Dear design office,

We supply handling lines to plant-pot factories and large nurseries. We need a six-axis industrial robot arm on its own floor frame, with a vacuum gripper for plant pots. We expect to sell 1,500 a year. Price matters, but this is a middle-of-the-range machine, not the cheapest.

The gripper picks rows of six plastic pots at 95 mm pitch. The pots have 90 mm rims and 65 mm feet and arrive either way up. A missing pot must not drop the rest. Some rows are handed over on edge. Other tools will go on the same arm, so the flange must be ISO 9409-1-125-6-M10 and carry 165 kg, tool included, with its centre up to 200 mm in front of the flange and 100 mm off its axis.

We need 2.4 m from the base axis to the wrist centre, a whole turn about the base, and a repeatability of ±0.5 mm. Speeds are 105°/s for the base, shoulder and elbow, then 130, 130 and 210°/s at the wrist. It runs two shifts in dusty halls.

Lines get moved. The frame must fit 3.3 x 2.2 m and the whole machine must stay under 2,000 kg. Our trucks have forks of 150 x 60 mm that spread to 1,050 mm between centres. Floors are concrete and may be drilled.

If power fails, the arm must hold its load, and after a three-week shutdown it must still know its position. If control is lost at full speed, we expect to replace small parts, not the arm. The control cabinet, with 400 V three-phase supply, and air at 6 bar are ours.

We understand that you machine, weld, form sheet and assemble in house, and have regular suppliers for castings, forgings, mouldings, extrusions, springs, gears, heat treatment, coatings, electronics and drives.

Kind regards,
Head of Purchasing

## Design

**What 165 kg asks of each joint**

The load weighs 165 x 9.81 = 1,620 N. At full stretch its centre lies 2.78 m ahead of the shoulder axis, which gives 4,500 N m. The arm's own weight adds about 5,000 N m, an estimate. The elbow carries about 4,000 N m. At the wrist the load's centre is 451 mm from the crossing of the last three axes (440 mm ahead, 100 mm aside), so axes 4 and 5 see 730 N m. Axis 6 sees 160 N m.

The links are 1,075 mm from shoulder to elbow and 1,270 mm along the forearm, which lies 250 mm above the elbow. With the shoulder 305 mm out and its lean limited to 76°, the wrist centre reaches 305 + 1,043 + 1,294 = 2,642 mm.

**Carrying the shoulder's load without a giant motor**

Unaided, axis 2 would need 9,500 N m all day. That is 1.8 times what a 36 N m motor gives through 171:1 at 85 %: 5,230 N m. A counterweight at 0.5 m would need 1,000 kg to take half of it, and would break the 2,000 kg limit.

I choose a spring balancer behind the shoulder. It swings on two trunnions and pulls a pin 175 mm from the axis. Three nested coil springs pull with 14 kN when the arm is upright and 28 kN at full lean. There they give 28 kN x 0.175 m = 4,900 N m. The worst remainder comes near 45° of lean, at about 5,000 N m, which the drive holds continuously with little to spare.

**Six drives, sized by speed and torque**

105°/s is 17.5 rpm, so a 3,000 rpm motor allows 171:1. Axes 1 to 3 share one motor size, and the wrist axes share a smaller one of 11.5 N m.

| Axis | Ratio | Continuous, N m | Needed, N m |
|---|---|---|---|
| 2 | 171 | 5,200 | 5,000 |
| 3 | 171 | 4,900 | 4,000 |
| 4 | 105 | 911 | 730 + wrist |
| 5 | 114 | 911 | 730 + wrist |
| 6 | 81 | 451 | 160 |

Axis 1 lifts nothing. Its 7,800 N m peak would accelerate the load's 165 x 3.08² = 1,570 kg m² at 5 rad/s²; the arm's own mass lowers that.

One arcminute at the base moves the flange 0.8 mm at full reach. Planetary reducers with a few arcminutes of play are therefore out, and all six axes get bought cycloidal reducers. Their main bearings also carry the links. Reducer 4 allows 4,500 N m of tilt against an estimated 2,900.

Each motor has a spring-applied brake. On axis 2 it holds 80 x 171 = 13,700 N m, enough even without the balancer.

**Keeping the wrist light**

Motors 5 and 6 could sit at the wrist. Their active parts and brakes alone weigh 17 kg, and at 1.29 m they would cost the elbow 218 N m. All three wrist motors go above the elbow instead. A tube and a shaft inside it run through the forearm to bevel gears in the wrist. The price is more gears, and wrist axes that turn each other's motors, which the controller must correct.

**A whole turn, and cables that survive it**

A fixed stop on the base would cost about 28° of the turn, because the sleeved pin and the stop block are 128 mm wide together at a radius of 260 mm. So the pin under the turret first pushes a dog 75 mm either way along a slot, and the stop comes about 2° past ±180°.

A harness outside the turret would have to pay out about 1.2 m each way. Reducer 1 is hollow, so the harness rises through a tube of 98 mm bore. It twists 180° over 0.8 m, or 225° a metre, in cable made for 360°. Hoses and loose lines to the gripper hang in loops that give axes 4 and 6 their turns.

**When control is lost**

On the first three axes, cheap steel is meant to yield before the castings do; the castings' strength behind the stops is still to be worked out. On axis 2, a steel cup of 48 mm outside and 41 mm bore stands under each rubber buffer. Its 489 mm² of S355 folds at about 170 kN and takes 4.4 kJ in 26 mm. The load alone brings 0.5 x 165 x 2.78² x 1.83² = 2.1 kJ; the arm's and the motor's share has to be added before release. On axes 1 and 3, pins of 42CrMo4 bend; a thread in the tip lets a fitter pull them.

**Six pots, either way up**

Single suction cups fail here: one that seals outside a 90 mm rim cannot seal on a 65 mm foot. One foam face serves both. Seven holes per pot lie within a 55 mm circle. Each is fed through 0.8 mm in the bar's floor, so a missing pot opens only 3.5 mm². At 0.6 bar of vacuum the flow is choked, and each mm² passes about 0.2 l/s of free air, so that leaks about 42 l/min, against an ejector rated at 360 l/min in free flow; at 0.6 bar it moves less.

**Castings, sheet and the rest**

Base, turret, side plate, balancer case and lower arm are ductile iron. From the elbow outward the castings are aluminium A356, because weight there loads axes 2 and 3. At 1,500 a year sand casting pays, and its cores make the hollow links that die casting could not release. It asks for draft, generous radii and machined seats under the washers.

The lower arm is a box of about 140 x 208 mm with 12 mm walls above its middle. The peak 13,000 N m gives 30 MPa there, so casting and stiffness set the wall. The forearm tube, 152 mm outside and 124 inside, sees 1,800 N m from the load, or 9 MPa.

Turret and elbow casing have the seats of motor and reducer bored in one clamping, since the sun gears of axes 2 and 3 sit on the motor shafts. Covers and most brackets are laser-cut sheet, the gripper bar and its hat-shaped bracket are sawn extrusions, and the plastic caps are moulded. The spur gears are hobbed and case-hardened, and their flanks are ground outside.

The frame is welded mainly from 140 x 80 x 5 mm hollow section. The axis 2 brake can put 13,700 N m into it, while the machine's weight resists tipping sideways with 1,550 x 9.81 x 1.0 = 15,200 N m at best, and over the rear beam's edge with 1,550 x 9.81 x 0.77 = 11,700 N m. That is not enough, so four M16 anchors hold it down. They have yet to be checked for an overrun of axis 2, whose buffer briefly puts in 170 kN x 0.258 m = 43,900 N m on average, and 64,500 N m at the cup's peak of 250 kN. Steel posts keep the anchor nuts from crushing the beams.

**Bought parts and memory**

Bearings, seals, reducers, motor cores, brakes, bevel gears, ejector, valve and camera are bought. Each encoder counts turns on four D cells in the base when the cabinet is off.

**Building and greasing it**

Motors are built on the bench. The turret takes reducer 1 and goes onto the base, then come lower arm, balancer, side plate, elbow, forearm, wrist and gripper. The crank pin goes in with the arm upright, while a jack screw in the balancer's lid holds the springs. Pins are pressed into the spindle plate and tool flange while these are loose, so that their press force crosses no reducer's bearings. Gear rooms have an inlet and an outlet for grease. A pad on the base takes the fixture that zeroes all axes.

**Check against the brief**

Four changes asked for below, for the overrun, the drain holes, the air receiver and the loose loops, are not yet drawn in the model that follows. All four hold up its release.

- Load of 165 kg at the stated offset: met by calculation on the other axes (4 and 5 have 181 N m left for the wrist's weight, or 77 kg even at the flange); to be tested on axis 2, whose 4 % in hand is less than the doubt in the estimated arm masses. These must first be worked out from the model.
- Reach: met, 2,642 mm against 2,400. Whole turn: met, ±180°.
- Speeds: met at the full 400 V; the large motors then run at up to 2,993 of 3,000 rpm, so a weak supply could slow them. The small ones stay under 2,900 of 4,000.
- Rows on edge: met for the angle, as on a level forearm axis 5 stands at 90° to pick and at 0° to hand over, and its ±125° leaves room for the stop asked for below; the foam's grip in that position is to be tested.
- Repeatability of ±0.5 mm: to be tested.
- Flange: met, with six M10 on 125 mm, pilot 80 H7, outside 160 h8 and pin hole 10 H7.
- Frame: met, 2,800 x 2,000 mm within 3,300 x 2,200.
- Mass: met on an estimate of 1,550 kg; to be weighed.
- Forks: met for section and spread, with pockets 184 x 104 mm inside and 920 mm between centres. From the frame's rear edge to the far end of the front pockets is 1,190 mm, so common 1,200 mm forks just reach through them; the buyer has yet to be asked how long his are. With the rear beam 160 mm further back they would stop short of these pockets, and the machine could tip. It is lifted with the arm folded; the truck's capacity for 1,550 kg at about 0.8 m from the forks' heels has to be checked.
- Holding without power: met for arm and tool, by the brakes, of which the tightest, on axis 4, holds 12 x 105 = 1,260 N m; missed for the pots. The gripper's valve stays open without current, so the ejector works on while the hall's air lasts, but nothing stores air or vacuum, and the pots can drop once that pressure falls. The valve must draw on an air receiver behind a check valve, sized for the time a row must hang and for the larger ejector asked for below. Position after three weeks: to be tested.
- Overrun: to be tested on axes 1 to 3; missed on axis 5, which has no stop and can run the fork into the wrist housing less than 4° past its range. It needs a yielding stop between the two, and must give up part of its ±125° to make room for it; the forces have to be worked out. Axes 4 and 6 have no stops either, but nothing to run into at the ends of their ranges: an overrun there tears the loose lines, which are small parts.
- Six pots and a missing one: to be tested with closed pots; missed with open drain holes. A pot with open drain holes may not hold: one 5 mm hole passes 20 mm², far more than its seven restrictors. It needs a high-flow ejector and wider restrictors, sized from the buyer's pots and with one place empty, which then leaks more than the 42 l/min above, and costs more air.
- Two-shift life in dust: to be tested.
- Supplies: met; the motors take 400 V and the ejector 6 bar.
- Price: not costed.

Weak spots:

- The front stop lug makes a heavy place in the elbow casting. It is cast against chills, and the first castings are to be X-rayed.
- Pinion 1 seats on a shoulder only about 1 mm wide; its end screw's torque has to be set to suit.
- The loose loops on the forearm can snag, and a torn hose drops the pots. They need a guide along the forearm.

design.py (build123d, millimetres) builds the pieces and their assembly, and ends with product, the parts list, where each made piece names the folder of its shop programs. Its other words: bodies: what moves as one, the first standing still; joins: how the copies of a body hold; joints: a tree, each at 0 in the pose drawn; stops: copies that meet at the end of a range; loops: pins that close a linkage; couples: gears, screws, belts and cables; springs: their two ends; cables: drawn only; order: each copy with the way it comes from, and how far; show: about six seconds of the product at work; stands: false if it is held, hung or bolted down; mounted: what a wall, door or bench holds; yearly: how many are made in a year; spec: the ratings, loads, sizes and flows of such a product; drives: what moves each axis; tools: tool points with their payload; tolerances: datums, sizes and fits that matter, by piece. Part 1 of 6:

FILE: design.py
"""Six-axis handling robot of 165 kg payload on its floor frame, with a foam vacuum gripper for plant pots."""

import math
from collections import namedtuple
from functools import cache

from build123d import *


# Each link has its own frame: x forward, y to the robot's left, z up.

# ---- Axes
SHOULDER_OUT, SHOULDER_UP = 305, 670
ARM_LENGTH, ELBOW_OFFSET, FOREARM_LENGTH, WRIST_LENGTH = 1075, 250, 1270, 240
POSE = dict(J1=22, J2=-31, J3=-37, J4=0, J5=84, J6=22)
LIMITS = dict(J1=(-180, 180), J2=(-60, 76), J3=(-79, 105), J4=(-360, 360), J5=(-125, 125), J6=(-360, 360))

# ---- Fastenings. All screws, nuts, set screws and the rod end go in with medium thread lock; grease plugs and fittings with thread sealant
# Cap screws from M6 on are of class 12.9. Between the links they bear on machined seats, and are tightened to 38 kN (M10, 73 N m), 55 kN (M12, 129 N m) and 110 kN (M16, 340 N m).
# Bedding-in takes 5 % of that; at a friction of 0.15 the twelve M16 then carry 23,500 N m on axis 1, 20,700 on axis 2 and 15,800 on axis 3
PITCH = {3: 0.5, 4: 0.7, 5: 0.8, 6: 1, 8: 1.25, 10: 1.5, 12: 1.75, 16: 2, 20: 2.5, 24: 3}
TAP_DRILL = {3: 2.5, 4: 3.3, 5: 4.2, 6: 5, 8: 6.8, 10: 8.5, 12: 10.2, 16: 14, 20: 17.5, 24: 21}
CLEAR = {3: 3.4, 4: 4.5, 5: 5.5, 6: 6.6, 8: 9, 10: 11, 12: 13.5, 16: 17.5, 20: 22}
HEAD = {3: (5.5, 2.5), 4: (7, 3), 5: (8.5, 4), 6: (10, 5), 8: (13, 6), 10: (16, 8), 12: (18, 10), 16: (24, 14), 20: (30, 17)}  # ISO 4762: head, key
LEAD_IN, REGISTER, DRAFT = 1, 4, 1.5
SLIP, TIGHT, BEARING_FIT = 0.04, 0.04, 0.01  # off a spigot, onto a pressed shaft, at a bearing's ring
GROUND_SLIP, SHRINK_FIT = 0.02, 0.03  # off a ground shaft, onto a rotor's seat
CLOSE_FIT, HUB_FIT = 0.01, 0.03  # off the spigots that centre a motor's sun gear in its reducer; in a hub whose load goes round or reverses
REDUCER_BAND, MOTOR_BAND, SPIGOT_BAND = [-0.04, 0.02], [-0.025, 0.015], [-0.02, 0.02]  # transition fits at those spigots, drawn home by their screws: the two seats, and the motor's own
SQUEEZE = 0.2  # of O-rings and gaskets
WASHERS, SPOT_DEPTH = {10: (10.5, 20, 2), 12: (13, 24, 2.5), 16: (17, 30, 3), 20: (21, 37, 3)}, 3  # ISO 7089, 300 HV; of their seats, under a casting's skin
LARGE_PIN, SMALL_PIN, PIN_FIT = 12, 6, 0.02  # a diamond pin beside each pilot clocks its flange, shut in between two blind holes; onto its shank


def circle_of(pcd, count, start=0):
    return [polar(pcd / 2, start + 360 * k / count) for k in range(count)]


def polar(radius, angle):
    return radius * math.cos(math.radians(angle)), radius * math.sin(math.radians(angle))


def corners(x, y, at=(0, 0)):
    return [(at[0] + i * x, at[1] + j * y) for i in (-1, 1) for j in (-1, 1)]


def between(spots):
    """On a circle of holes, half way from the last to the first."""
    return tuple((Vector(spots[0]) + Vector(spots[-1])).normalized() * math.hypot(*spots[0]))[:2]


# ---- Ball bearings: bore, outside, width
B6002, B6204, B6205, B6206, B6208 = (15, 32, 9), (20, 47, 14), (25, 52, 15), (30, 62, 16), (40, 80, 18)
B6010, B6210, B6014, B6913, B6826 = (50, 80, 16), (50, 90, 20), (70, 110, 20), (65, 90, 13), (130, 165, 18)
B6004, B6813, B6824 = (20, 42, 12), (65, 85, 10), (120, 150, 16)
WAVE_STRIP, WAVE_PRESS, MOTOR_WAVE, TUBE_WAVE = 0.6, 0.3, 3, 5  # wave springs: strip, how far they are drawn into their seats, fitted heights

# ---- Lip seals between the gear rooms of the wrist's drives and the dry forearm or the open air: bore, outside, width
SPINDLE_SEAL, COUPLING_SEAL, PINION_SEAL, DRIVE_SHAFT_SEAL, FORK_SEAL = (50, 68, 8), (35, 50, 7), (70, 85, 8), (15, 28, 7), (75, 90, 8)
SEAL_PRESS = 0.2  # how far a seal is drawn into its shaft and its seat, on the diameter


def housing_seat(bearing):
    return bearing[1] - BEARING_FIT


def sliding_seat(bearing):
    return bearing[1] + 2 * BEARING_FIT


def shaft_seat(bearing):
    return bearing[0] + BEARING_FIT


BEARING_NAMES = {B6002: 6002, B6204: 6204, B6205: 6205, B6206: 6206, B6208: 6208, B6010: 6010, B6210: 6210, B6014: 6014, B6913: 6913, B6826: 6826}

# ---- Round keyed connectors: thread, body, height, neck
SOCKETS = {"Power socket": (63, 72, 44, 12), "Base socket": (50, 58, 40, 12), "Large motor socket": (32, 40, 26, 10), "Motor socket": (20, 26, 22, 10), "Encoder socket": (16, 20, 18, 9), "Tool socket": (32, 42, 34, 10)}
TOOL_PLUG = (48, 14, 105)  # its coupling nut, how far that is screwed on, length
UNION, FUSE_HOLDER = (16, 24), (12, 30)  # thread, length behind the flange

# ---- Servomotors: axes 1 to 3 take the large one, the wrist the small one
Motor = namedtuple("Motor", "side spigot pcd bolt flange front stack rear cap pocket pocket_depth tie_pcd rotor core shaft shaft_length key end_screw front_bearing rear_bearing seal brake brake_length brake_bore brake_key")
LARGE = Motor(side=174, spigot=114, pcd=200, bolt=12, flange=16, front=45, stack=156, rear=58, cap=60, pocket=146, pocket_depth=18, tie_pcd=166, rotor=102, core=48,
              shaft=35, shaft_length=70, key=(10, 8, 50), end_screw=10, front_bearing=B6208, rear_bearing=B6206, seal=62, brake=136, brake_length=44, brake_bore=25, brake_key=(8, 7, 25))
SMALL = Motor(side=130, spigot=110, pcd=145, bolt=8, flange=12, front=32, stack=90, rear=58, cap=40, pocket=102, pocket_depth=11, tie_pcd=122, rotor=72, core=31,
              shaft=19, shaft_length=40, key=(6, 6, 28), end_screw=6, front_bearing=B6205, rear_bearing=B6204, seal=42, brake=84, brake_length=32, brake_bore=16, brake_key=(5, 5, 16))
SPIGOT_HEIGHT, AIR_GAP, SHIELD_WALL, CAP_WALL, CAP_LUG = 3, 0.8, 4, 3, 5
BOARD_SIDE, BOARD_CORNER, BOARD_THICKNESS, BOARD_SPACER = 52, 4, 1.6, 10
BOARD_HOLES, BOARD_PLUG, BOARD_PLUG_HEIGHT = [(-21, -21), (21, 21), (-21, 21)], (5, -17), 5.7
MAGNET, MAGNET_GAP, SENSOR_HEIGHT = (8, 3), 1, 1.2  # magnetised across its diameter; the gap is to the sensor's package, under the board
MAGNET_RECESS, MAGNET_HOLDER, HOLDER_SPIGOT = (8.1, 2), (12, 9), (8.05, 4)
MOTOR_CORD, MOTOR_GROOVE, ROTOR_SHOULDER = 3, 4, 4
MOTOR_SOCKETS = {LARGE: ("Large motor socket", 23), SMALL: ("Motor socket", 14)}  # and how far it is from the stator
SEAL_WIDTH, RETAINER = 7, 2.28
END_WASHERS = {LARGE: (11, 44, 6), SMALL: (6.6, 22, 4)}  # hardened; they stand clear of the shaft's end, and clamp a pinion on its shoulder
PINION_LEAD_INS = {LARGE: 0.5, SMALL: LEAD_IN}  # the large shaft's shoulder is narrow

# ---- Two-stage cycloidal reducers; z = 0 is the output face
# torque: rated, in N m; tilt: what the main bearings allow, in N m. Reducers 2 and 3 have their input on the motor's shaft
Reducer = namedtuple("Reducer", "outside pilot width flange face bore sun input_bearing case_holes case_bolt output_holes output_bolt ratio torque tilt kg")
REDUCER_1 = Reducer(440, 384, 125, (45, 85), 310, 136, 150, B6824, tuple(circle_of(412, 16)), 12, tuple(circle_of(250, 12)), 16, 35.6, 3130, 20500, 80)
REDUCER_2 = Reducer(430, 352, 135, (15, 80), 280, 30, 62, None, tuple(circle_of(395, 16, 11.25)), 12, tuple(polar(110, 120 * g + 15 + 20 * k) for g in range(3) for k in range(4)), 16, 171, 5390, 10700, 92)
REDUCER_3 = Reducer(325, 276, 138, (20, 50), 222, 30, 62, None, tuple(circle_of(300, 16)), 12, tuple(circle_of(168, 12)), 16, 171, 4900, 11000, 57)
REDUCER_4 = Reducer(270, 230, 96, (10, 30), 186, 76, 84, B6813, tuple(circle_of(252, 12)), 8, tuple(circle_of(152, 12, 15)), 12, 36.75, 1400, 4500, 29)
REDUCER_5 = Reducer(222, 186, 70, (19, 39), 150, 32, 30, B6004, tuple(circle_of(204, 12, 15)), 8, tuple(circle_of(112, 12, 15)), 10, 57, 1000, 2900, 13)
REDUCER_6 = Reducer(190, 150, 46, (10, 30), 112, 24, 24, B6002, tuple(circle_of(172, 12, 15)), 6, tuple(circle_of(98, 12, 15)), 8, 81, 490, 1660, 6.5)
REDUCERS = dict(enumerate((REDUCER_1, REDUCER_2, REDUCER_3, REDUCER_4, REDUCER_5, REDUCER_6), 1))
CASE_SET_BACK, MOTOR_TO_REDUCER, INPUT_WEB, RING_PINS = 6, 55, 10, 40
SMALL_CORD, SMALL_GROOVE = 2, 2.8
OUTLETS = {REDUCER_1: (90, REDUCER_1.pilot, -17), REDUCER_4: (195, REDUCER_4.outside, -20)}  # for old grease: angle, diameter, level

# ---- Spur gears (module, teeth, width) and mitre gears
Spur = namedtuple("Spur", "module teeth width")
WHEEL_1, PINION_1 = Spur(3, 124, 26), Spur(3, 26, 28)
WHEEL_4, PINION_4 = Spur(2, 100, 22), Spur(2, 35, 24)
WHEEL_5, PINION_5 = Spur(2, 90, 16), Spur(2, 45, 18)
CHEEK_GEAR = Spur(2, 35, 16)
BACKLASH = 0.15
# A keyed mitre gear is also pressed on. The press alone carries 80 N m in the small ones and 330 in the bend gear, against peaks of 15 and 40
Mitre = namedtuple("Mitre", "module teeth face hub back bore key")
BEND_PINION, BEND_GEAR = Mitre(2.5, 32, 10, PINION_SEAL[0], 78, 50, None), Mitre(2.5, 32, 10, 40, 62, 20, (6, 6, 22))
SMALL_MITRE = Mitre(2, 22, 9, 28, 33, 14, (5, 5, 12))
WHEEL_1_BORE, WHEEL_1_HOLES = B6826[0] + 2, circle_of(154, 8)
WHEEL_4_BORE, WHEEL_4_HOLES = 64, circle_of(80, 6)
INPUT_FLANGE = 10

# ---- Floor frame, in the room's frame
BEAM_WIDTH, BEAM_HEIGHT, BEAM_WALL = 140, 80, 5
CROSS_BEAM, OUTRIGGER, FRONT_BEAM_X, REAR_BEAM_X, SIDE_BEAM_Y, OUTRIGGER_Y = 2000, 1600, -360, 700, 280, 390  # forks of 1,200 mm come in over the rear beam and reach through the front pockets
SIDE_BEAM = REAR_BEAM_X - FRONT_BEAM_X - BEAM_WIDTH
ANCHOR_HOLE, ANCHOR_FROM_END, ANCHOR_POST = 18, 60, (60, BEAM_HEIGHT - 2 * BEAM_WALL - 0.3)
BED_LENGTH, BED_WIDTH, BED_THICKNESS = 820, 680, 25.4
POCKET_WIDTH, POCKET_HEIGHT, POCKET_WALL, POCKET_LENGTH, POCKET_Y = 200, 120, 8, 120, 460
STUB = POCKET_Y + POCKET_WIDTH / 2 - SIDE_BEAM_Y - BEAM_WIDTH / 2  # carries a rear pocket, so that the forks lift on both sides of the centre of mass

# ---- Base
FOOT_LENGTH, FOOT_WIDTH, FOOT_HEIGHT, BASE_HEIGHT, BASE_WALL = 800, 670, 32, 135, 20
FOOT_HOLES = corners(365, 235) + corners(300, 300)
FOOT_PINS, LIFTING_EYES = [(332, 268), (-332, -268)], corners(365, 300)  # a dowel and a diamond pin; threads for eyebolts DIN 580 M20
NOSE_WIDTH, FLANK_LENGTH, FLANK_WIDTH = 354, 450, 600
GUARD_RING, GUARD_TOP = (630, 590), 228
DECK_UNDERSIDE, DECK, DECK_BOSS = 110, 155, 350
CABLE_TUBE, CABLE_TUBE_BORE, TUBE_COLLAR, BASE_DRAINS = 108, 98, (114, 6), circle_of(500, 4, 45)
# The mastering fixture is pinned to a pad on the nose and takes the tool flange by its pilot and pin, which gives all six axes their zero
FIXTURE_PAD, FIXTURE_X, FIXTURE_TOP = (40, 200), 370, BASE_HEIGHT + 5
FIXTURE_SCREWS, FIXTURE_PINS = ([(FIXTURE_X, side * y) for side in (-1, 1)] for y in (80, 50))
OUTLET_WINDOW = 50  # for the grease plug of reducer 1
PANEL_WIDTH, PANEL_HEIGHT, PANEL_Z, PANEL_SHEET = 330, 112, 72, 4.76
PANEL_HOLES = [(y, z) for y in (-155, 0, 155) for z in (-47, 47)]
PANEL_SOCKETS, PANEL_AIR, PANEL_FUSE, PANEL_CELLS = {"Power socket": -101, "Base socket": -20}, (32, -20), (32, 20), 100
NOSE_ROOF, EARTH_AT, EARTH_LUG = DECK_UNDERSIDE + 4, (-345, 60), 1.5

# ---- Harness. Each saddle clamp squeezes a rubber insert that has a hole for every line; the lines are threaded through before their contacts are crimped
HARNESS, HARNESS_CLAMP, TURRET_CLAMP, BRANCH_CLAMP, CLAMP_PAD = 82, (-250, 40), (130, 158), (160, -45), (24, 106, 20)
INSERT_WIDTH, INSERT_PRESS, TUBE_BUSH = 20, 1.5, (88, 108, 8, 16)  # a bush lines each end of the cable tube: bore, rim, height of the rim, length inside
# Each line's diameter, and its radius and angle in the bundle
UPPER_LINES = {"power 3": (15, 19, 270), "power 4": (10, 19, 0), "power 5": (10, 19, 90), "power 6": (10, 19, 180), **{f"signal {n}": (7, 19, 90 * n + 45) for n in (3, 4, 5, 6)},
               "tool": (7, 6, 0), "air": (8, 6, 180), "network": (6, 8, 90)}
LOWER_LINES = {"power 1": (15, 31, 157.5), "power 2": (15, 31, 202.5), "signal 1": (7, 31, 247.5), "signal 2": (7, 31, 292.5)}
BRANCH_LINES = {"power 1": (15, 13, 135), "power 2": (15, 13, 225), "signal 1": (7, 13, 315), "signal 2": (7, 13, 45)}

# ---- Stops, about 2 degrees beyond the ranges. Rubber takes a touch. In an overrun at full speed and load a cheap steel piece yields before the castings do, and is then replaced
STOP_SHANK, STOP_SEAT, STOP_FIT, STOP_SLEEVE, STOP_BOSS = 60, 100, 0.06, (34, 52, 36), 130
STOP_PIN, LONG_STOP_PIN = (STOP_SLEEVE[0], 6, 80), (42, 3, 126)  # diameter and radius at the root, free length
STOP_RELIEF, STOP_FLOOR, STOP_PULLER = 4, 14, (16, 20)  # behind the seat: cored room, and all of the floor; the thread in the tip by which a bent pin is pulled
STOP_1_AT, STOP_3_RADIUS, STOP_3_ANGLES, STOP_FLARE = (-260, 0), 194, (29.5, 146), 28
STOP_POCKET, STOP_WALL, STOP_YIELD = (STOP_SLEEVE[1] + 8, 204), 24, 7  # in the lower arm's rear flank: width, how far to the left it reaches; degrees for which the arm clears a bending pin's root
# The pin of axis 1 first pushes a dog along a milled slot, so that a whole turn is left; a plate under the deck keeps the dog from tipping
DOG_X, DOG_TRAVEL, DOG_PLAY, DOG_PAD, DOG_DECK = 246, 75, 1, (70, 300), DECK
DOG_HEAD, DOG_TOP, DOG_NECK, DOG_PLATE, DOG_SCREWS = (44, 76, 10), 196, (32, 68), (64, 80, 25.4), [(0, -18), (0, 18)]
# Axis 2: a steel cup under each buffer folds up, and takes 4.4 kJ in 26 mm at a mean of 170 kN and 250 kN at most
CRUSH_CUP, BUFFER = (48, 41, 46, 6), (6, 8)  # outside, bore, height, floor; the rubber's head and skirt

# ---- Turret
TABLE, TABLE_BOTTOM, TABLE_TOP, TABLE_PAD, TABLE_FLAT = 750, DECK + REDUCER_1.flange[1], 350, 360, 290
WHEEL_1_Z, GEAR_ROOM_TOP, TUBE_SEAL = DECK + REDUCER_1.width + INPUT_FLANGE, 322, (CABLE_TUBE, 130, 12)
CABLE_TUBE_TOP, MOTOR_1_ANGLE = TABLE_PAD + 6, -100
MOTOR_1_AT = polar(WHEEL_1.module * (WHEEL_1.teeth + PINION_1.teeth) / 2, MOTOR_1_ANGLE)
HUB_FACE = -5
DRUM, DRUM_FACE, DRUM_BACK, DRUM_ROOM, BEARING_SHOULDER = 480, HUB_FACE - REDUCER_2.flange[1], -140, 330, 154
MOTOR_2_FACE, MOTOR_2_SEAT = HUB_FACE - REDUCER_2.width - MOTOR_TO_REDUCER, 8
STOP_RADIUS, STOP_ANGLES, BUFFER_Y = 258, (122, -36), (41, -31)
STOP_PAD, STOP_STRUT, STOP_BUTTRESS = (-40, 70), (16, 64), (DRUM_BACK + 6, -66, -6)  # from y to y
BELL, GEAR_ROOM, GEAR_ROOM_BOTTOM = 362, 394, 282
TRUNNION, BALANCER_Y = (-320, 680), 120
POST_INNER, POST_OUTER = -40, -118
DRAIN_HOLES = [polar(300, a) for a in (-50, -75, -125, -140, 165, 152, 138, 45)]
LEDGE_TOP, LEDGE_FRONT, LEDGE_CHAMFER, LEDGE_HOLES = 428, 378, 34, [(130, 0), (165, 0)]
LEDGE_CORNER_HOLE, SKIRT_PAD, SKIRT_PAD_ANGLE = (328, 172), (72, 30, 4), -15  # the pad: width, height, how proud

# ---- Side plate
PLATE_INNER, PLATE_OUTER, PLATE_BOSS = 296, 358, 280
PLATE_OUTLINE = [(185, 262, 20), (250, 450, 150), (410, 625, 88), (365, 762, 88), (-215, 768, 100), (-385, 742, 58), (-385, 625, 58), (-255, 565, 60), (-195, 440, 200), (-135, 262, 40)]
PLATE_SCREWS = [(x, 297) for x in (-90, -30, 30, 90, 150)]
PLATE_DOWELS, PLATE_COUNTERBORE = [(-60, 326), (120, 326)], (26, 18)
PLATE_HOLE, PLATE_HOLES, PLATE_WINDOW, PLATE_PAD = 22, [(110, 485)], (46, 50, 6, (102, 660)), [(-118, 268), (176, 346)]
BEARING_CAP, CAP_HOLES, SUPPORT_BEARING_Y = (146, 10), circle_of(128, 8), 325
PIVOT_FLANGE, PIVOT_PILOT, PIVOT_HOLES = (120, 12), 60, circle_of(98, 6)
TRUNNION_PIN, TRUNNION_HEAD, TRUNNION_HOLES, TRUNNION_BUSH = 45, (100, 22), circle_of(74, 4, 45), (55, 25)
TRUNNION_PLAY, RING_FLOAT = 0.05, 1  # off a trunnion pin; on each side of the support bearing's outer ring

# ---- Balancer; x = 0 at the trunnion, toward the arm
CRANK, CRANK_PIN, EYE_WIDTH, EYE_ROOM, SET_SCREW = 175, (25, 118), 40, 46, (8, 35)
EAR_WIDTH, KEEPER, KEEPER_SCREWS = 120, (-212, -166, 21, 4.76), [(-202, -13), (-202, 13)]  # a plate over each end of the crank pin: from, to, half height, sheet
COLLAR, BARREL, BARREL_BORE, BARREL_REAR, COLLAR_FRONT, SPRING_FLOOR, BARREL_NOSE = 324, 266, 246, -132, 120, 240, 305
COLLAR_FLAT, LID, LID_HOLES, VENTS = 158, 15.88, circle_of(280, 8, 22.5), circle_of(174, 4, 45)
BARREL_RIB, BARREL_RIBS = (18, 156), 4  # width, radius at the collar
ROD, ROD_PLAY, ROD_LENGTH, ROD_END_LENGTH, ROD_BUSH, PISTON = 40, 0.08, 473, 70, (50, 40), (240, 20)
BUSH_SEAT, WIPER = 50, (ROD, ROD_BUSH[0], 7)
PISTON_SEAT, PISTON_FLOOR, PISTON_GUIDE = -13, -14, 8  # from the rod's end
# Outside, wire, coils, free length. Together they pull with 14 kN at the upright arm and 28 kN at full stretch, where they carry 4,900 N m and stand 30 mm off solid.
# The wire's shear goes from 440 to 840 MPa at most, and to 590 in a stroke to 45 degrees. Each sits a step further on than the one round it, and the steps centre both its ends
SPRINGS = {"Outer spring": (238, 22, 5, 500), "Middle spring": (186, 17, 7.25, 520), "Inner spring": (144, 14, 9.5, 520)}
SPRING_STEP = 4

# ---- Lower arm; rows: z, half depth, right face
ARM_ROWS = [(20, 138, 66), (130, 128, 26), (280, 119, 2), (440, 114, 30), (570, 110, 84), (720, 104, 122), (880, 97, 130), (1040, 92, 150)]
ARM_LEFT, ARM_PARTING, ARM_WALL, ARM_EDGE = 262, 176, 12, 16
HUB, HUB_NECK, HUB_RIGHT, HUB_LEFT, HUB_ROOM, WINDOW = 324, 304, 58, 270, (60, 235), (95, 208)
LUG_ANGLES, LUG_RADII, LUG_Y, LUG_WEB = (26, 44), (230, 288), (-57, 66), (0, 62)
ELBOW_DISC, ELBOW_FACE, ELBOW_FLOOR, ELBOW_RECESS, ELBOW_POCKET = 310, 170, 215, 206, (120, 200)
ELBOW_CAP, ELBOW_CAP_HEIGHT, ELBOW_CAP_EDGE, ELBOW_CAP_HOLES = 216, 38, 28, circle_of(230, 4, 45)
SLEEVE, SLEEVE_EXIT, SLEEVE_CLAMP, CLAMP_STRIP = 58, (-10, 640), (-30, 815), 2
CORE_WINDOWS = [(0, 440), (0, 760)]

# ---- Elbow casing; origin on axis 3
CASING_DISC, CASING_ROOM, CASING_FACE = 350, 252, ELBOW_FACE - REDUCER_3.flange[1]
MOTOR_3_FACE = ELBOW_FACE - REDUCER_3.width - MOTOR_TO_REDUCER
CASING_BACK = MOTOR_3_FACE + 6
GEARBOX_REAR, GEARBOX_WALL, GEARBOX_FRONT, GEARBOX_HALF, GEARBOX_Z = 110, 24, 238, 213, (168, 345)
APRON_Y, APRON_BOTTOM = (-162, 118), -122
ROLL_FACE, NOSE = 292, 280
NOSE_FACE = ROLL_FACE - REDUCER_4.flange[1]
MOTOR_SPACING = WHEEL_4.module * (WHEEL_4.teeth + PINION_4.teeth) / 2
WHEEL_5_X = 138
SERVICE_WINDOW = (172, 92)
SERVICE_PLATE, SHEET, SERVICE_AT, SERVICE_HOLES = (212, 128), 3.04, (-46, -26), corners(96, 54)
SERVICE_AIR, SERVICE_SOCKET = (14, 6), (52, -20)
BRACKET_X, BRACKET_Y, BRACKET_Z = 287, (146, 266), (184, 316)
BRACKET_SCREWS, BRACKET_CLAMP = [(156, 298), (180, 298), (168, 204)], (250, 247)
GUARD_SHEET, GUARD_X, GUARD_EAVE, GUARD_ROOF, GUARD_SLOPE, GUARD_CORNER, SHEET_BEND = 3.04, (-104, 226), 352, 95, 25, 35, 4
GUARD_SCREWS = [(130, 200), (130, 320), (205, 320)]
SHELF_Z, SHELF, SHELF_AT, SHELF_SCREWS = 396, (176, 260, 6.35), (212, -38), corners(40, 45, (180, 0))
CONTROLLER, CONTROLLER_FEET = (160, 226, 116), corners(50, 121)

# ---- Forearm; x from the point over axis 3
SPINDLE_REAR, ROOT, ROOT_FLANGE, ROOT_SPIGOT, ROOT_HOLES = 280, 308, 20, (200, 5), circle_of(244, 12, 15)
ROOT_PIN, SPINDLE_BEARING_X, SPINDLE_BOSS = polar(122, 7.5), 310, 100
HEAD_WAY = (226, 273, 294)  # where the spindle plate passes the heads of reducer 4's case screws, 4 mm off; the forearm's screws end 1 mm further in: diameters, floor
WASHER_FACES, WASHER_CUT = (220, 170), 10  # the backs of both flanges are milled in to these diameters, by a cutter so wide
TUBE_OUTSIDE, TUBE_BORE = 152, 124
TIP, TIP_FLANGE, TIP_SPIGOT, TIP_HOLES = 935, (236, 30), (150, 6), circle_of(192, 10)
NAME_PLATE, NAME_AT, NAME_Y = (360, 50, 1.52), 617, 79
BOX_PAD, BOX_AT, VALVE_BOX = 80, 806, (130, 166, 74)
WHEEL_5_HUB, WHEEL_5_REAR, PINION_PINS = 74, WHEEL_5_X - 22, 64
DRIVE_TUBE, DRIVE_TUBE_BORE, DRIVE_TUBE_X = 50, 40.8, (WHEEL_5_REAR + COUPLING_SEAL[2], FOREARM_LENGTH - 56)
STEADY_X, STEADY_RING, THRUST_COLLAR, PINION_SHIM = 690, (41.2, 13), (66, 16), (50, 62, 2)
DRIVE_SHAFT, DRIVE_SHAFT_X, COUPLING, COUPLING_WEB, COUPLING_KEY = 15, (156, FOREARM_LENGTH - 17), (COUPLING_SEAL[0], 195), 3, (5, 5, 28)
COUPLING_REAR, SHIM = GEARBOX_REAR + SPIGOT_HEIGHT + 1.5, (15, 21, 3)
SHAFT_RELIEF, SHAFT_RELIEFS = (13.8, 3.175), (COUPLING[1] + 2, FOREARM_LENGTH - SMALL_MITRE.back - SHIM[2] / 2)  # at each seat of the drive shaft: root, and width of the ball that cuts it

# ---- Wrist; origin where axes 4, 5 and 6 meet
BEND_FACE = -134
WRIST_DRUM_FACE = BEND_FACE + REDUCER_5.flange[1]
WRIST_REAR, WRIST_BARREL, WRIST_NECK, WRIST_BOSS = TIP - FOREARM_LENGTH, 216, 122, 124
TUBE_BEARING_X, CROSS_BEARINGS_Y, WRIST_ROOM, FORK_ROOM = -80, (SMALL_MITRE.back, 75), 172, 138
MITRE_WAY, MITRE_SHOULDER, MITRE_ROOM, BEND_ROOM, SPACER_BORE, SPACER_Y = B6205[1] - 4, 28, 54, 94, 44, 53
FORK_INNER, GEAR_FLOOR, GEAR_Y, FORK_OUTER, FORK_HALF, FORK_TOP = 77, 93, 96, 124, 68, 116
BOSS_FACE, FORK_BOSS, FORK_COLLAR, FORK_SEAL_Y, SEAL_SHOULDER = 61, 116, 64, FORK_INNER - 1 - FORK_SEAL[2], 84
IDLER_LIP, IDLER_HUB = 2, (60, 22)
SHAFT_CLIP, BORE_CLIP = (19, 2.6, 1.2, 1.3), (49.5, -4.4, 1.75, 1.85)  # DIN 471 20 x 1.2 and DIN 472 47 x 1.75: groove, radial width, thickness, width of the groove
SNAP_RING, SNAP_RING_Y = (63.8, 2.3, 1.5, 1.6), FORK_INNER + B6913[2]  # SW 65, sized as the circlips are; it keeps the fork's bearing on its journal
JOURNAL_END = SNAP_RING_Y + 4
IDLER_X = CHEEK_GEAR.module * CHEEK_GEAR.teeth
FLANGE_THICKNESS = 18
FLANGE_FACE = WRIST_LENGTH - FLANGE_THICKNESS
FORK_FACE = FLANGE_FACE - REDUCER_6.flange[1]
# Six M12 and two dowels hold the cheek to the fork, and twelve M10 to the reducer, with 1.8 times axis 5's peak torque
CHEEK_RADIUS, CHEEK_THICKNESS, CHEEK_GRIP = 94, 22, 14
CHEEK_SCREWS, CHEEK_DOWELS = ([(x, side * z) for x, z in spots for side in (-1, 1)] for spots in (((131, 27), (150, 48), (165, 20)), ((173, 52),)))
COVER_SHEET, COVER_GASKET, COVER_INSET, COVER_SCREWS = 4.76, 1, 2.5, [(-55, 0), (0, 56), (0, -56), (80, 56), (80, -56), (160, 50), (160, -50)]
ISO_FLANGE, ISO_PILOT, ISO_HOLES, ISO_PIN = 160, 80, circle_of(125, 6, 30), (62.5, 0)  # ISO 9409-1-125-6-M10

# ---- Gripper; z from the flange toward the pots, x along the bar
ADAPTER, ADAPTER_THICKNESS, ADAPTER_PLAY = 190, 22, 0.12
HAT_LENGTH, HAT_WIDTH, HAT_HEIGHT, HAT_FLOOR, HAT_WALL = 120, 176, 25, 110, 6
HAT_WING_HOLES, HAT_FLOOR_HOLES = corners(40, 74), corners(42, 19)
BAR_LENGTH, BAR_WIDTH, BAR_HEIGHT, BAR_WALL, BAR_ROOF = 570, 120, 50, 4, 10
BAR_TOP = ADAPTER_THICKNESS + HAT_HEIGHT
END_CAP, END_CAP_WALL, END_GASKET, END_COLLAR, END_SCREWS = 14, 3.5, 2, 8.5, [(y, z) for y in (-53, 53) for z in (8, 42)]
FOAM, FOAM_HOLE, RESTRICTOR = 20, 15, 0.8
# Seven holes for each of six pots, inside both an upturned foot of 65 mm and an upright rim of 90 mm
POT_PITCH, POTS, HOLE_CIRCLE = 95, 6, 40
SUCKERS = [(POT_PITCH * (k - (POTS - 1) / 2) + x, y) for k in range(POTS) for x, y in [(0, 0), *circle_of(HOLE_CIRCLE, 6)]]
EJECTOR, EJECTOR_AT, EJECTOR_SCREWS, SUCTION_PORT, EXHAUST = (130, 56, 44), 190, corners(50, 19), 16, 20
PORT_RING = 22
CAMERA_BRACKET, LENS_HOLE = (74, 4, 22), 20  # width, top of the leg, shelf beyond the lens
CAMERA_AT, CAMERA_SCREWS, EJECTOR_INLET = (10, 112), [(-19, 14), (39, 14)], -30

# ---- Features. A corner (u, v, r) is rounded, (u, v, -c) chamfered.
CUT = Mode.SUBTRACT
HOLES = []  # each hole as it is drawn; the programs drill from this list


def along_x(y=0, z=0):
    return Plane((0, y, z), x_dir=(0, 1, 0), z_dir=(1, 0, 0))


def along_y(x=0, z=0):
    return Plane((x, 0, z), x_dir=(1, 0, 0), z_dir=(0, 1, 0))


def along_z(x=0, y=0):
    return Plane((x, y, 0))


def side_view(points):
    """Points given as (x, z), for a plane made by along_y."""
    return [(p[0], -p[1], *p[2:]) for p in points]


def rectangle(x0, x1, y0, y1, r=0):
    return [(x0, y0, r), (x1, y0, r), (x1, y1, r), (x0, y1, r)]


def centred(length, width, r=0, at=(0, 0)):
    return rectangle(at[0] - length / 2, at[0] + length / 2, at[1] - width / 2, at[1] + width / 2, r)


def sketch(points):
    """A closed outline of lines and arcs."""
    spots, turns, edges = [Vector(p[0], p[1]) for p in points], [], []
    for k, point in enumerate(points):
        here, size = spots[k], point[2] if len(point) > 2 else 0
        back, on = (spots[k - 1] - here).normalized(), (spots[(k + 1) % len(spots)] - here).normalized()
        half = math.radians(back.get_angle(on)) / 2
        run = size / math.tan(half) if size > 0 else -size
        crown = here + (back + on).normalized() * (size / math.sin(half) - size) if size > 0 else None
        turns.append((here + back * run, crown, here + on * run))
    for k, (start, crown, end) in enumerate(turns):
        if (end - start).length > 1e-6:
            edges.append(Edge.make_line(start, end) if crown is None else Edge.make_three_point_arc(start, crown, end))
        following = turns[(k + 1) % len(turns)][0]
        if (following - end).length > 1e-6:
            edges.append(Edge.make_line(end, following))
    face = Face(Wire(edges))
    return face if face.normal_at().Z > 0 else -face


def half_section(plane, rows):
    return Plane(plane.origin, x_dir=plane.x_dir, z_dir=-plane.y_dir) * sketch([(r[0] / 2, *r[1:]) for r in rows])


def turned(plane, rows, mode=Mode.ADD):
    """Revolves rows of (diameter, height) about the plane's normal."""
    revolve(half_section(plane, rows), Axis(plane.origin, plane.z_dir), mode=mode)


def disc(plane, d, z0, z1, bore=0, mode=Mode.ADD):
    turned(plane, [(bore, z0), (d, z0), (d, z1), (bore, z1)], mode)


def boss(plane, d, z0, z1, edge=3, mode=Mode.ADD):
    """A cast boss, drafted from z0 toward z1."""
    turned(plane, [(0, z0), (d + 2 * abs(z1 - z0) * math.tan(math.radians(DRAFT)), z0), (d, z1, edge), (0, z1)], mode)


def seat(plane, d, mouth, floor, lead_in=LEAD_IN):
    """A bore with a lead-in at its mouth."""
    step = math.copysign(lead_in, floor - mouth)
    turned(plane, [(0, mouth), (d + 2 * lead_in, mouth), (d, mouth + step), (d, floor), (0, floor)], CUT)


def slab(plane, points, z0, z1, draft=0, edge=0, mode=Mode.ADD):
    """Extrudes an outline from z0 to z1, with draft, and a radius round its far face."""
    face = plane.offset(z0) * (points if isinstance(points, Face) else sketch(points))
    way = plane.z_dir * math.copysign(1, z1 - z0)
    face = face if face.normal_at().dot(way) > 0 else -face
    solid = extrude(face, abs(z1 - z0), dir=way, taper=draft, mode=Mode.PRIVATE).solid()
    if edge:
        solid = solid.fillet(edge, solid.faces().sort_by(Axis((0, 0, 0), way))[-1].edges())
    add(solid, mode=mode)


def block(x0, x1, y0, y1, z0, z1, r=0, edge=0, mode=Mode.ADD):
    slab(Plane.XY, rectangle(x0, x1, y0, y1, r), z0, z1, edge=edge, mode=mode)


def holes(plane, spots, z0, z1, rows, **facts):
    way = plane.z_dir * math.copysign(1, z1 - z0)
    cutter = Solid.revolve(half_section(Plane.XY, [(0, 0), *rows]), 360, Axis.Z)
    mouths = [plane.from_local_coords((u, v, z0)) for u, v in spots]
    HOLES.extend(dict(at=tuple(mouth), along=tuple(way), depth=abs(z1 - z0), **facts) for mouth in mouths)
    add([Plane(mouth, z_dir=way) * cutter for mouth in mouths], mode=CUT)


def drill_point(d, depth):
    return [(d, depth), (0, depth + 0.3 * d)]


def drilled(plane, spots, d, z0, z1, counterbore=None):
    """Through holes from z0 to z1; a counterbore is (diameter, depth)."""
    mouth = [(counterbore[0], 0), counterbore, (d, counterbore[1])] if counterbore else [(d, 0)]
    holes(plane, spots, z0, z1, [*mouth, (d, abs(z1 - z0)), (0, abs(z1 - z0))], kind="drill", d=d, counterbore=counterbore)


def tapped(plane, spots, d, z0, z1, through=False, drill=None, pitch=None):
    """Threads from z0 to z1; blind ones are drilled three pitches deeper, or as deep as drill says."""
    depth, core = abs(z1 - z0), d - pitch if pitch else TAP_DRILL[d]
    drill = drill or depth + 3 * (pitch or PITCH[d])
    end = [(0, depth)] if through else [(core, depth), *drill_point(core, drill)]
    holes(plane, spots, z0, z1, [(d, 0), (d, depth), *end], kind="tap", d=d, core=core, drill=None if through else drill, pitch=pitch or PITCH[d])


def reamed(plane, spots, d, z0, z1, through=True):
    depth, core = abs(z1 - z0), d - (0.5 if d > 13 else 0.2)
    end = [(d, depth), (0, depth)] if through else drill_point(d, depth)
    holes(plane, spots, z0, z1, [(d, 0), *end], kind="ream", d=d, core=core, drill=None if through else depth)


def pin_holes(plane, spots, d, z, way):
    """Blind holes for locating pins, from z toward that side."""
    reamed(plane, spots, d, z, z + way * (d + 1), through=False)


def spot_faces(plane, spots, d, z, way):
    """Seats for the washers of screws of that size, from the casting's skin at z toward that side."""
    size = WASHERS[d][1] + 2
    holes(plane, spots, z, z + way * SPOT_DEPTH, [(size, 0), (size, SPOT_DEPTH), (0, SPOT_DEPTH)], kind="spot", d=size)


def squeezed(thickness):
    return thickness * (1 - SQUEEZE)


def groove(pitch, cord, width):
    """For an O-ring, in the face at z = 0."""
    disc(Z, pitch + width, -squeezed(cord), 0, pitch - width, CUT)


def keyway_depth(bore, key):
    return bore / 2 + key[1] * 0.4 + 0.2


def keyway(bore, key, z0, z1):
    block(0, keyway_depth(bore, key), -key[0] / 2, key[0] / 2, z0, z1, mode=CUT)


def tooth_half_angle(module, teeth, radius, backlash):
    pitch_radius = module * teeth / 2
    base = pitch_radius * math.cos(math.radians(20))
    involute = lambda r: math.tan(math.acos(min(1, base / r))) - math.acos(min(1, base / r))
    return math.degrees((math.pi * module - backlash) / 4 / pitch_radius + involute(pitch_radius) - involute(radius))


def spur_teeth(gear, z0):
    """Involute teeth of 20 degrees, one of them on +x."""
    m, count = gear.module, gear.teeth
    root, tip = m * (count / 2 - 1.25), m * (count / 2 + 1)
    radii = [root + (tip - root) * k / 5 for k in range(6)]
    halves = [tooth_half_angle(m, count, r, BACKLASH) for r in radii]
    edges = []
    for k in range(count):
        middle, following = 360 * k / count, 360 * (k + 1) / count
        rising, falling = ([polar(r, middle + s * h) for r, h in zip(radii, halves)] for s in (-1, 1))
        edges += [Edge.make_spline([Vector(p) for p in rising]), Edge.make_three_point_arc(rising[-1], polar(tip, middle), falling[-1]),
                  Edge.make_spline([Vector(p) for p in falling[::-1]]), Edge.make_three_point_arc(falling[0], polar(root, (middle + following) / 2), polar(root, following - halves[0]))]
    slab(Plane.XY, Face(Wire(edges)), z0, z0 + gear.width)


def turned_to_mesh(wheel, pinion, direction):
    """The angle at which a pinion, lying in that direction from its wheel, meshes."""
    return direction + 180 + (direction * wheel.teeth + 180) / pinion.teeth


Z = Plane.XY
SHOULDER = along_y(SHOULDER_OUT, SHOULDER_UP)
TRUNNION_AXIS = along_y(*TRUNNION)
ELBOW_AXIS = along_y(0, ARM_LENGTH)
ROLL_AXIS = along_x(0, ELBOW_OFFSET)
WRIST_MOTOR_AXES = [along_x(y, ELBOW_OFFSET) for y in (MOTOR_SPACING, -MOTOR_SPACING, 0)]


# ---- Standard parts
@cache
def make_screw(d, length):
    head, key = HEAD[d]
    with BuildPart() as screw:
        turned(Z, [(0, -length), (d, -length, -min(0.6, 0.12 * d)), (d, 0), (head, 0), (head, d, -0.1 * d), (0, d)])
        slab(Z, circle_of(key / math.cos(math.pi / 6), 6), 0.45 * d, d, mode=CUT)
    return screw.part


@cache
def make_set_screw(d, length):
    with BuildPart() as screw:
        turned(Z, [(0, -length), (d, -length, -0.6), (d, 0), (0, 0)])
        slab(Z, circle_of(d / 2 / math.cos(math.pi / 6), 6), -0.6 * d, 0, mode=CUT)
    return screw.part


@cache
def make_pin(d, length):
    with BuildPart() as pin:
        turned(Z, [(0, 0), (d, 0, -0.1 * d), (d, length, -0.1 * d), (0, length)])
    return pin.part


@cache
def make_diamond_pin(d):
    """Pressed in below z = 0. Its head bears along y only."""
    with BuildPart() as pin:
        turned(Z, [(0, -d), (d + PIN_FIT, -d, -0.1 * d), (d + PIN_FIT, 0), (d - GROUND_SLIP, 0), (d - GROUND_SLIP, d, -0.2 * d), (0, d)])
        for side in (1, -1):
            slab(Z, [(side * x * d, y * d) for x, y in ((0.1, -0.6), (0.38, 0), (0.1, 0.6), (1, 0))], 0, d, mode=CUT)
    return pin.part


@cache
def make_nut(d, flats, height):
    with BuildPart() as nut:
        slab(Z, circle_of(flats / math.cos(math.pi / 6), 6), 0, height)
        disc(Z, d, 0, height, mode=CUT)
    return nut.part


@cache
def make_cord_ring(pitch, cord):
    with BuildPart() as ring:
        add(Solid.make_torus(pitch / 2, cord / 2))
    return ring.part


@cache
def make_ring(bore, outside, width):
    """A washer, a bush or a magnet."""
    with BuildPart() as ring:
        disc(Z, outside, 0, width, bore)
    return ring.part


def make_spring(spring, length):
    return make_ring(spring[0] - 2 * spring[1], spring[0], length)


@cache
def make_wave_spring(size, height):
    """Bears on a bearing's outer ring."""
    rise = (height + WAVE_PRESS - WAVE_STRIP) / 2
    rim = lambda d: Edge.make_spline([Vector(*polar(d / 2, a), (height - WAVE_STRIP) / 2 + rise * math.cos(math.radians(3 * a))) for a in range(0, 360, 15)], periodic=True)
    with BuildPart() as spring:
        add(Solid.extrude(Face.make_surface_from_curves(rim(size[1] - 8), rim(size[1] - 1)), (0, 0, WAVE_STRIP)))
    return spring.part


def ball_row(pitch, ball, z):
    """The room that a row of balls sweeps."""
    return [(pitch + 2 * u, z + v) for u, v in circle_of(ball, 8, 22.5)]


def balls_of(size):
    bore, outside, width = size
    return (bore + outside) / 2, min(0.3 * (outside - bore), 0.7 * width)


@cache
def make_inner_ring(size):
    pitch, ball = balls_of(size)
    with BuildPart() as ring:
        disc(Z, pitch - 0.6 * ball, 0, size[2], size[0])
        turned(Z, ball_row(pitch, ball + 0.1, size[2] / 2), CUT)
    return ring.part


@cache
def make_outer_ring(size):
    pitch, ball = balls_of(size)
    with BuildPart() as ring:
        disc(Z, size[1], 0, size[2], pitch + 0.6 * ball)
        turned(Z, ball_row(pitch, ball, size[2] / 2))
    return ring.part


@cache
def make_lip_seal(bore, outside, width):
    """Its lip and its open side look toward -z."""
    wall, rim = min(1.5, (outside - bore) / 8), outside + SEAL_PRESS
    with BuildPart() as seal:
        turned(Z, [(rim, 0), (rim, width), (bore + 2 * wall, width), (bore - SEAL_PRESS, width / 3), (bore + 2 * wall, width / 4), (bore + 4 * wall, width - wall), (outside - 2 * wall, width - wall), (outside - 2 * wall, 0)])
    return seal.part


def make_circlip(size):
    groove, width, thickness, _ = size
    eyes = [polar(groove / 2 + 0.8 * width + math.copysign(0.3, width), side * 20) for side in (1, -1)]
    with BuildPart() as clip:
        disc(Z, max(groove, groove + 2 * width), 0, thickness, min(groove, groove + 2 * width))
        slab(Z, [(0, 0), polar(groove, -20), polar(groove, 20)], 0, thickness, mode=CUT)
        for at in eyes:
            disc(along_z(*at), 1.4 * abs(width), 0, thickness)
        drilled(Z, eyes, 2, thickness, 0)
    return clip.part


def make_snap_ring():
    groove, width, thickness, _ = SNAP_RING
    with BuildPart() as ring:
        disc(Z, groove + 2 * width, 0, thickness, groove)
        slab(Z, [(0, 0), polar(groove, -3), polar(groove, 3)], 0, thickness, mode=CUT)
    return ring.part


@cache
def make_key(key):
    with BuildPart() as bar:
        slab(along_x(), centred(key[0], key[2], key[0] / 2), 0, key[1])
    return bar.part


@cache
def make_socket(thread, body, height, thread_length):
    """A round keyed connector with a threaded neck."""
    with BuildPart() as socket:
        turned(Z, [(0, -thread_length), (thread, -thread_length), (thread, 0), (body, 0), (body, height, -1), (body - 6, height), (body - 6, height / 2), (0, height / 2)])
        slab(Z, circle_of(body * 1.2, 6), 0, 4)
        block(body / 2 - 5, body / 2 - 2, -1, 1, height / 2, height - 1)
    return socket.part


def make_tool_plug():
    """z = 0 is its socket's rim."""
    (nut, screwed, length), body = TOOL_PLUG, SOCKETS["Tool socket"][1]
    with BuildPart() as plug:
        turned(Z, [(body, -screwed), (nut, -screwed, -1), (nut, 16, -2), (36, 16), (34, 52, 3), (24, 66), (24, length - 10), (14, length, 2), (0, length), (0, 0), (body, 0)])
        slab(Z, circle_of(31, 6), 70, 82)
    return plug.part


@cache
def make_lock_nut(thread):
    with BuildPart() as nut:
        slab(Z, circle_of(1.2 * thread + 6, 6), 0, 4)
        disc(Z, thread, 0, 4, mode=CUT)
    return nut.part


@cache
def make_air_fitting(thread_length):
    with BuildPart() as fitting:
        turned(Z, [(5, -thread_length), (12, -thread_length), (12, 0), (15, 0), (15, 24, -1), (8, 24), (8, 8), (5, 8)])
        slab(Z, circle_of(21, 6), 0, 7)
        disc(Z, 5, 0, 8, mode=CUT)
    return fitting.part


@cache
def make_bulkhead_union():
    thread, length = UNION
    with BuildPart() as union:
        turned(Z, [(6, -8), (8, -8), (8, -length), (thread, -length), (thread, 0), (15, 0), (15, 14, -1), (8, 14), (8, 0), (6, 0)])
        slab(Z, circle_of(23, 6), 0, 5)
        disc(Z, 8, 0, 5, mode=CUT)
    return union.part


def make_fuse_holder():
    thread, length = FUSE_HOLDER
    with BuildPart() as holder:
        turned(Z, [(0, -length), (10, -length), (10, -12), (thread, -12), (thread, 0), (16, 0), (16, 3), (12, 3), (12, 10, 1), (0, 10)])
    return holder.part

def make_earth_lug():
    with BuildPart() as lug:
        slab(Z, rectangle(-22, 6, -6, 6, 5), 0, EARTH_LUG)
        block(-22, -10, -3, 3, 0, 6)
        drilled(Z, [(0, 0)], 6.4, EARTH_LUG, 0)
    return lug.part


def clamp_holes(d):
    return [(side * (d / 2 + 13), 0) for side in (-1, 1)]


@cache
def make_saddle_clamp(d):
    r, t = d / 2 + 1, CLAMP_STRIP
    with BuildPart() as clamp:
        slab(along_y(), side_view([(-r - 20, 0), (r + 20, 0), (r + 20, t), (r + t, t), (r + t, 2 * r + t, r + t - 0.1), (-r - t, 2 * r + t, r + t - 0.1), (-r - t, t), (-r - 20, t)]), -9, 9)
        slab(along_y(), side_view([(-r, 0), (r, 0), (r, 2 * r, r - 0.1), (-r, 2 * r, r - 0.1)]), -9, 9, mode=CUT)
        drilled(Z, clamp_holes(d), CLEAR[6], t, 0)
    return clamp.part


def make_insert(d, lines):
    """For a saddle clamp of that size."""
    with BuildPart() as insert:
        disc(Z, d + 2 + INSERT_PRESS, 0, INSERT_WIDTH)
        for size, radius, angle in lines.values():
            drilled(Z, [polar(radius, angle)], size, INSERT_WIDTH, 0)
    return insert.part


def make_tube_bush():
    """z = 0 is the tube's end."""
    bore, rim, height, length = TUBE_BUSH
    with BuildPart() as bush:
        turned(Z, [(bore, -length, 2), (CABLE_TUBE_BORE + 0.4, -length, -1), (CABLE_TUBE_BORE + 0.4, 0), (rim, 0), (rim, height, 2), (bore, height, 7)])
    return bush.part


def across(d, at):
    """The holes for a saddle clamp that stands across x."""
    return [(at[0], at[1] + reach) for reach, _ in clamp_holes(d)]


@cache
def make_grease_nipple():
    with BuildPart() as nipple:
        turned(Z, [(0, -6), (10, -6), (10, 0), (5, 0), (5, 8), (6.5, 9), (6.5, 11), (4, 13), (0, 13)])
        slab(Z, circle_of(13.8, 6), 0, 4)
    return nipple.part


@cache
def make_grease_plug():
    with BuildPart() as plug:
        turned(Z, [(0, -8), (10, -8), (10, 0), (14, 0), (14, 3, -0.5), (0, 3)])
        slab(Z, circle_of(5.8, 6), -2, 3, mode=CUT)
    return plug.part


@cache
def make_buffer():
    """z = 0 is its cup's rim."""
    (outside, bore, *_), (head, skirt) = CRUSH_CUP, BUFFER
    with BuildPart() as buffer:
        turned(Z, [(0, 0), (bore - 6, 0), (bore - 6, -skirt), (bore + 0.6, -skirt, -1), (bore + 0.6, 0), (outside, 0), (outside, head, 3), (0, head)])
    return buffer.part


@cache
def make_crush_cup(blank=False):
    outside, bore, height, floor = CRUSH_CUP
    with BuildPart() as cup:
        turned(Z, [(0, 0), (outside, 0, -0.5), (outside, height, -0.5), (bore, height, -0.5), (bore, floor), (0, floor)])
        if not blank:
            drilled(Z, [(0, 0)], CLEAR[8], 0, floor + 1)
    return cup.part


@cache
def make_stop_pin(size, blank=False):
    root, radius, length = size
    shank, tip = STOP_SHANK + STOP_FIT, STOP_SLEEVE[0]
    taper = [(tip, 50)] if root > tip else []  # spreads the bend
    with BuildPart() as pin:
        turned(Z, [(0, -STOP_SEAT), (shank, -STOP_SEAT, -1), (shank, 0, -0.5), (root, 0, radius), *taper, (tip, length, -2), (0, length)])
        if not blank:
            tapped(Z, [(0, 0)], STOP_PULLER[0], length, length - STOP_PULLER[1])
    return pin.part


def stop_seat(plane, face, way):
    """It runs from the face at that height toward that side."""
    seat(plane, STOP_SHANK, face, face + way * STOP_SEAT)
    disc(plane, STOP_SHANK - 5, face, face + way * (STOP_SEAT + STOP_RELIEF), mode=CUT)


DOG_FOOT, DOG_SLOT = NOSE_ROOF - DOG_PLAY, (DOG_NECK[0] + 2 * DOG_PLAY, 2 * DOG_TRAVEL + DOG_NECK[1])


def dog_casting():
    with BuildPart() as dog:
        slab(Z, centred(*DOG_HEAD), DOG_DECK, DOG_TOP)
        slab(Z, centred(*DOG_NECK, DOG_NECK[0] / 2), DOG_FOOT, DOG_DECK)
    return dog.part


def make_stop_dog():
    with BuildPart() as dog:
        add(dog_casting())
        tapped(Z, DOG_SCREWS, 16, DOG_FOOT, DOG_FOOT + 34)
    return dog.part


def make_dog_plate():
    with BuildPart() as plate:
        slab(Z, centred(*DOG_PLATE[:2], 10), 0, DOG_PLATE[2])
        drilled(Z, DOG_SCREWS, CLEAR[16], DOG_PLATE[2], 0)
    return plate.part


# ---- Servomotor; z = 0 is its mounting face, the shaft points to +z
def octagon(side):
    return [(*p, 8) for p in circle_of(side / math.cos(math.pi / 8), 8, 22.5)]


def stator_end(m):
    return -m.front - m.stack


def rear_face(m):
    return stator_end(m) - m.rear


def brake_floor(m):
    return stator_end(m) - m.pocket_depth - m.rear_bearing[2] - MOTOR_WAVE - SHIELD_WALL


def brake_hub(m):
    return m.brake_key[2] + 4


def board_level(m):
    return brake_floor(m) - m.brake_length - BOARD_SPACER


def shaft_end(m):
    return board_level(m) + SENSOR_HEIGHT + MAGNET_GAP + MAGNET[1] - MAGNET_RECESS[1] + MAGNET_HOLDER[1]


def mounting_holes(m):
    return circle_of(m.pcd, 4, 45)


def tie_holes(m):
    return circle_of(m.tie_pcd, 4, 22.5)


def tie_length(m):
    return (m.rear + m.stack + 12) // 5 * 5


def cap_holes(m):
    return circle_of(m.tie_pcd, 4, 67.5)


def brake_holes(m):
    return circle_of(m.brake - 14, 3, 90)


def retainer_holes(m):
    return circle_of((m.front_bearing[1] + m.rotor) / 2, 3)


def front_bearing_level(m):
    return m.pocket_depth - m.front


def key_place(m):
    return Pos(m.shaft / 2 - 0.6 * m.key[1], 0, (m.shaft_length + SPIGOT_HEIGHT) / 2)


def brake_key_place(m):
    return Pos(m.brake_bore / 2 - 0.6 * m.brake_key[1], 0, brake_floor(m) - brake_hub(m) / 2)


def motor_spigot(m):
    return m.spigot - (CLOSE_FIT if m is LARGE else SLIP)


def flange_ring(m):
    return m.spigot + 3 * MOTOR_CORD


@cache
def front_shield_casting(m):
    level = front_bearing_level(m)
    with BuildPart() as shield:
        slab(Z, centred(m.side, m.side, 12), 0, -m.flange, draft=1)
        slab(Z, octagon(m.side - 2), -m.flange, -m.front, draft=1)
        turned(Z, [(0, 0), (motor_spigot(m), 0), (motor_spigot(m), SPIGOT_HEIGHT, -0.5), (0, SPIGOT_HEIGHT)])
        seat(Z, m.pocket, -m.front, level)
        seat(Z, housing_seat(m.front_bearing), level, level + m.front_bearing[2])
        seat(Z, m.seal, SPIGOT_HEIGHT, level)
    return shield.part


@cache
def make_front_shield(m):
    with BuildPart() as shield:
        add(front_shield_casting(m))
        groove(flange_ring(m), MOTOR_CORD, MOTOR_GROOVE)
        drilled(Z, mounting_holes(m), CLEAR[m.bolt], 0, -m.flange)
        tapped(Z, tie_holes(m), 6, -m.front, -m.front + 14)
        tapped(Z, retainer_holes(m), 4, front_bearing_level(m), front_bearing_level(m) + 9.5)
    return shield.part


@cache
def make_bearing_retainer(m):
    """Holds the front bearing's outer ring in its seat."""
    with BuildPart() as ring:
        disc(Z, m.rotor + 2, 0, RETAINER, m.front_bearing[1] - 6)
        drilled(Z, retainer_holes(m), CLEAR[4], RETAINER, 0)
    return ring.part


@cache
def rear_shield_casting(m):
    front = stator_end(m)
    with BuildPart() as shield:
        slab(Z, octagon(m.side), front, rear_face(m), draft=1)
        seat(Z, m.pocket, front, front - m.pocket_depth)
        seat(Z, sliding_seat(m.rear_bearing), front - m.pocket_depth, brake_floor(m) + SHIELD_WALL)  # the bearing floats on a wave spring
        disc(Z, m.rear_bearing[1] - 8, brake_floor(m), front, mode=CUT)
        seat(Z, m.brake + 4, rear_face(m), brake_floor(m))
    return shield.part


def socket_size(m):
    return SOCKETS[MOTOR_SOCKETS[m][0]]


def socket_place(m):
    return Plane((m.side / 2, 0, stator_end(m) - MOTOR_SOCKETS[m][1]), x_dir=(0, 1, 0), z_dir=(1, 0, 0))


@cache
def make_rear_shield(m):
    with BuildPart() as shield:
        add(rear_shield_casting(m))
        drilled(Z, tie_holes(m), CLEAR[6], rear_face(m), stator_end(m))
        tapped(Z, cap_holes(m), 4, rear_face(m), rear_face(m) + 9)
        tapped(Z, brake_holes(m), 5, brake_floor(m), brake_floor(m) + 10)
        drilled(Z, [(m.brake / 2 - 6, 0)], 8, stator_end(m) - m.pocket_depth, brake_floor(m))  # brake leads
        tapped(socket_place(m), [(0, 0)], socket_size(m)[0], 0, -12, pitch=1.5)
    return shield.part


@cache
def make_stator(m):
    winding = m.pocket_depth - 3
    with BuildPart() as stator:
        slab(Z, octagon(m.side), stator_end(m), -m.front)
        disc(Z, m.pocket, stator_end(m) - 3, -m.front + 3)
        turned(Z, [(m.rotor + 6, stator_end(m) - winding, 2), (m.pocket - 10, stator_end(m) - winding, 2), (m.pocket - 10, winding - m.front, 2), (m.rotor + 6, winding - m.front, 2)])
        disc(Z, m.rotor + 2 * AIR_GAP, rear_face(m), 0, mode=CUT)
        drilled(Z, tie_holes(m), CLEAR[6], stator_end(m), -m.front)
    return stator.part


@cache
def make_rotor(m):
    with BuildPart() as rotor:
        disc(Z, m.rotor, stator_end(m), -m.front, m.core)
    return rotor.part


def shaft_seats(m):
    """The ground seats, from the encoder's end: diameter, from, to."""
    front, rear = front_bearing_level(m), stator_end(m) - m.pocket_depth
    return [(m.brake_bore + GROUND_SLIP, shaft_end(m), brake_floor(m)), (shaft_seat(m.rear_bearing), brake_floor(m), rear), (m.core + SHRINK_FIT, rear, -m.front),
            (shaft_seat(m.front_bearing), front, SPIGOT_HEIGHT), (m.shaft - GROUND_SLIP, SPIGOT_HEIGHT, m.shaft_length)]


@cache
def motor_shaft_blank(m):
    (hub, end, floor), (tail, _, rear), (core, _, shoulder), (journal, front, _), (nose, _, _) = shaft_seats(m)
    with BuildPart() as shaft:
        turned(Z, [(0, end), (hub, end, -0.5), (hub, floor), (tail, floor, -0.5), (tail, rear), (core, rear, -0.5), (core, shoulder), (m.core + ROTOR_SHOULDER, shoulder), (m.core + ROTOR_SHOULDER, front, -0.5),
                   (journal, front), (journal, SPIGOT_HEIGHT, -1), (nose, SPIGOT_HEIGHT), (nose, m.shaft_length, -1), (0, m.shaft_length)])
    return shaft.part


@cache
def make_motor_shaft(m):
    with BuildPart() as shaft:
        add(motor_shaft_blank(m))
        add([key_place(m) * make_key(m.key), brake_key_place(m) * make_key(m.brake_key)], mode=CUT)
        tapped(Z, [(0, 0)], m.end_screw, m.shaft_length, m.shaft_length - 2.75 * m.end_screw)
        drilled(Z, [(0, 0)], MAGNET_RECESS[0], shaft_end(m), shaft_end(m) + HOLDER_SPIGOT[1] + 0.5)
    return shaft.part


@cache
def make_magnet_holder(blank=False):
    """Of brass, so that the steel shaft neither shorts the magnet nor brings the brake's field to the sensor. z = 0 is the shaft's end."""
    (outside, length), (spigot, depth) = MAGNET_HOLDER, HOLDER_SPIGOT
    with BuildPart() as holder:
        turned(Z, [(0, -length), (outside, -length, -0.3), (outside, 0), (spigot, 0), (spigot, depth, -0.5), (0, depth)])
        if not blank:
            drilled(Z, [(0, 0)], MAGNET_RECESS[0], -length, MAGNET_RECESS[1] - length)
    return holder.part


@cache
def make_brake(m):
    floor = brake_floor(m)
    with BuildPart() as brake:
        disc(Z, m.brake, floor - m.brake_length, floor, m.brake_bore + 16)
        disc(Z, m.brake - 22, floor - 10.2, floor - 3.8, mode=CUT)
        disc(along_z(m.brake / 2, 0), 18, floor - m.brake_length, floor, mode=CUT)
        drilled(Z, brake_holes(m), CLEAR[5], floor - m.brake_length, floor, (9.5, m.brake_length - 22))
        tapped(Z, BOARD_HOLES, 3, floor - m.brake_length, floor - m.brake_length + 7)
    return brake.part
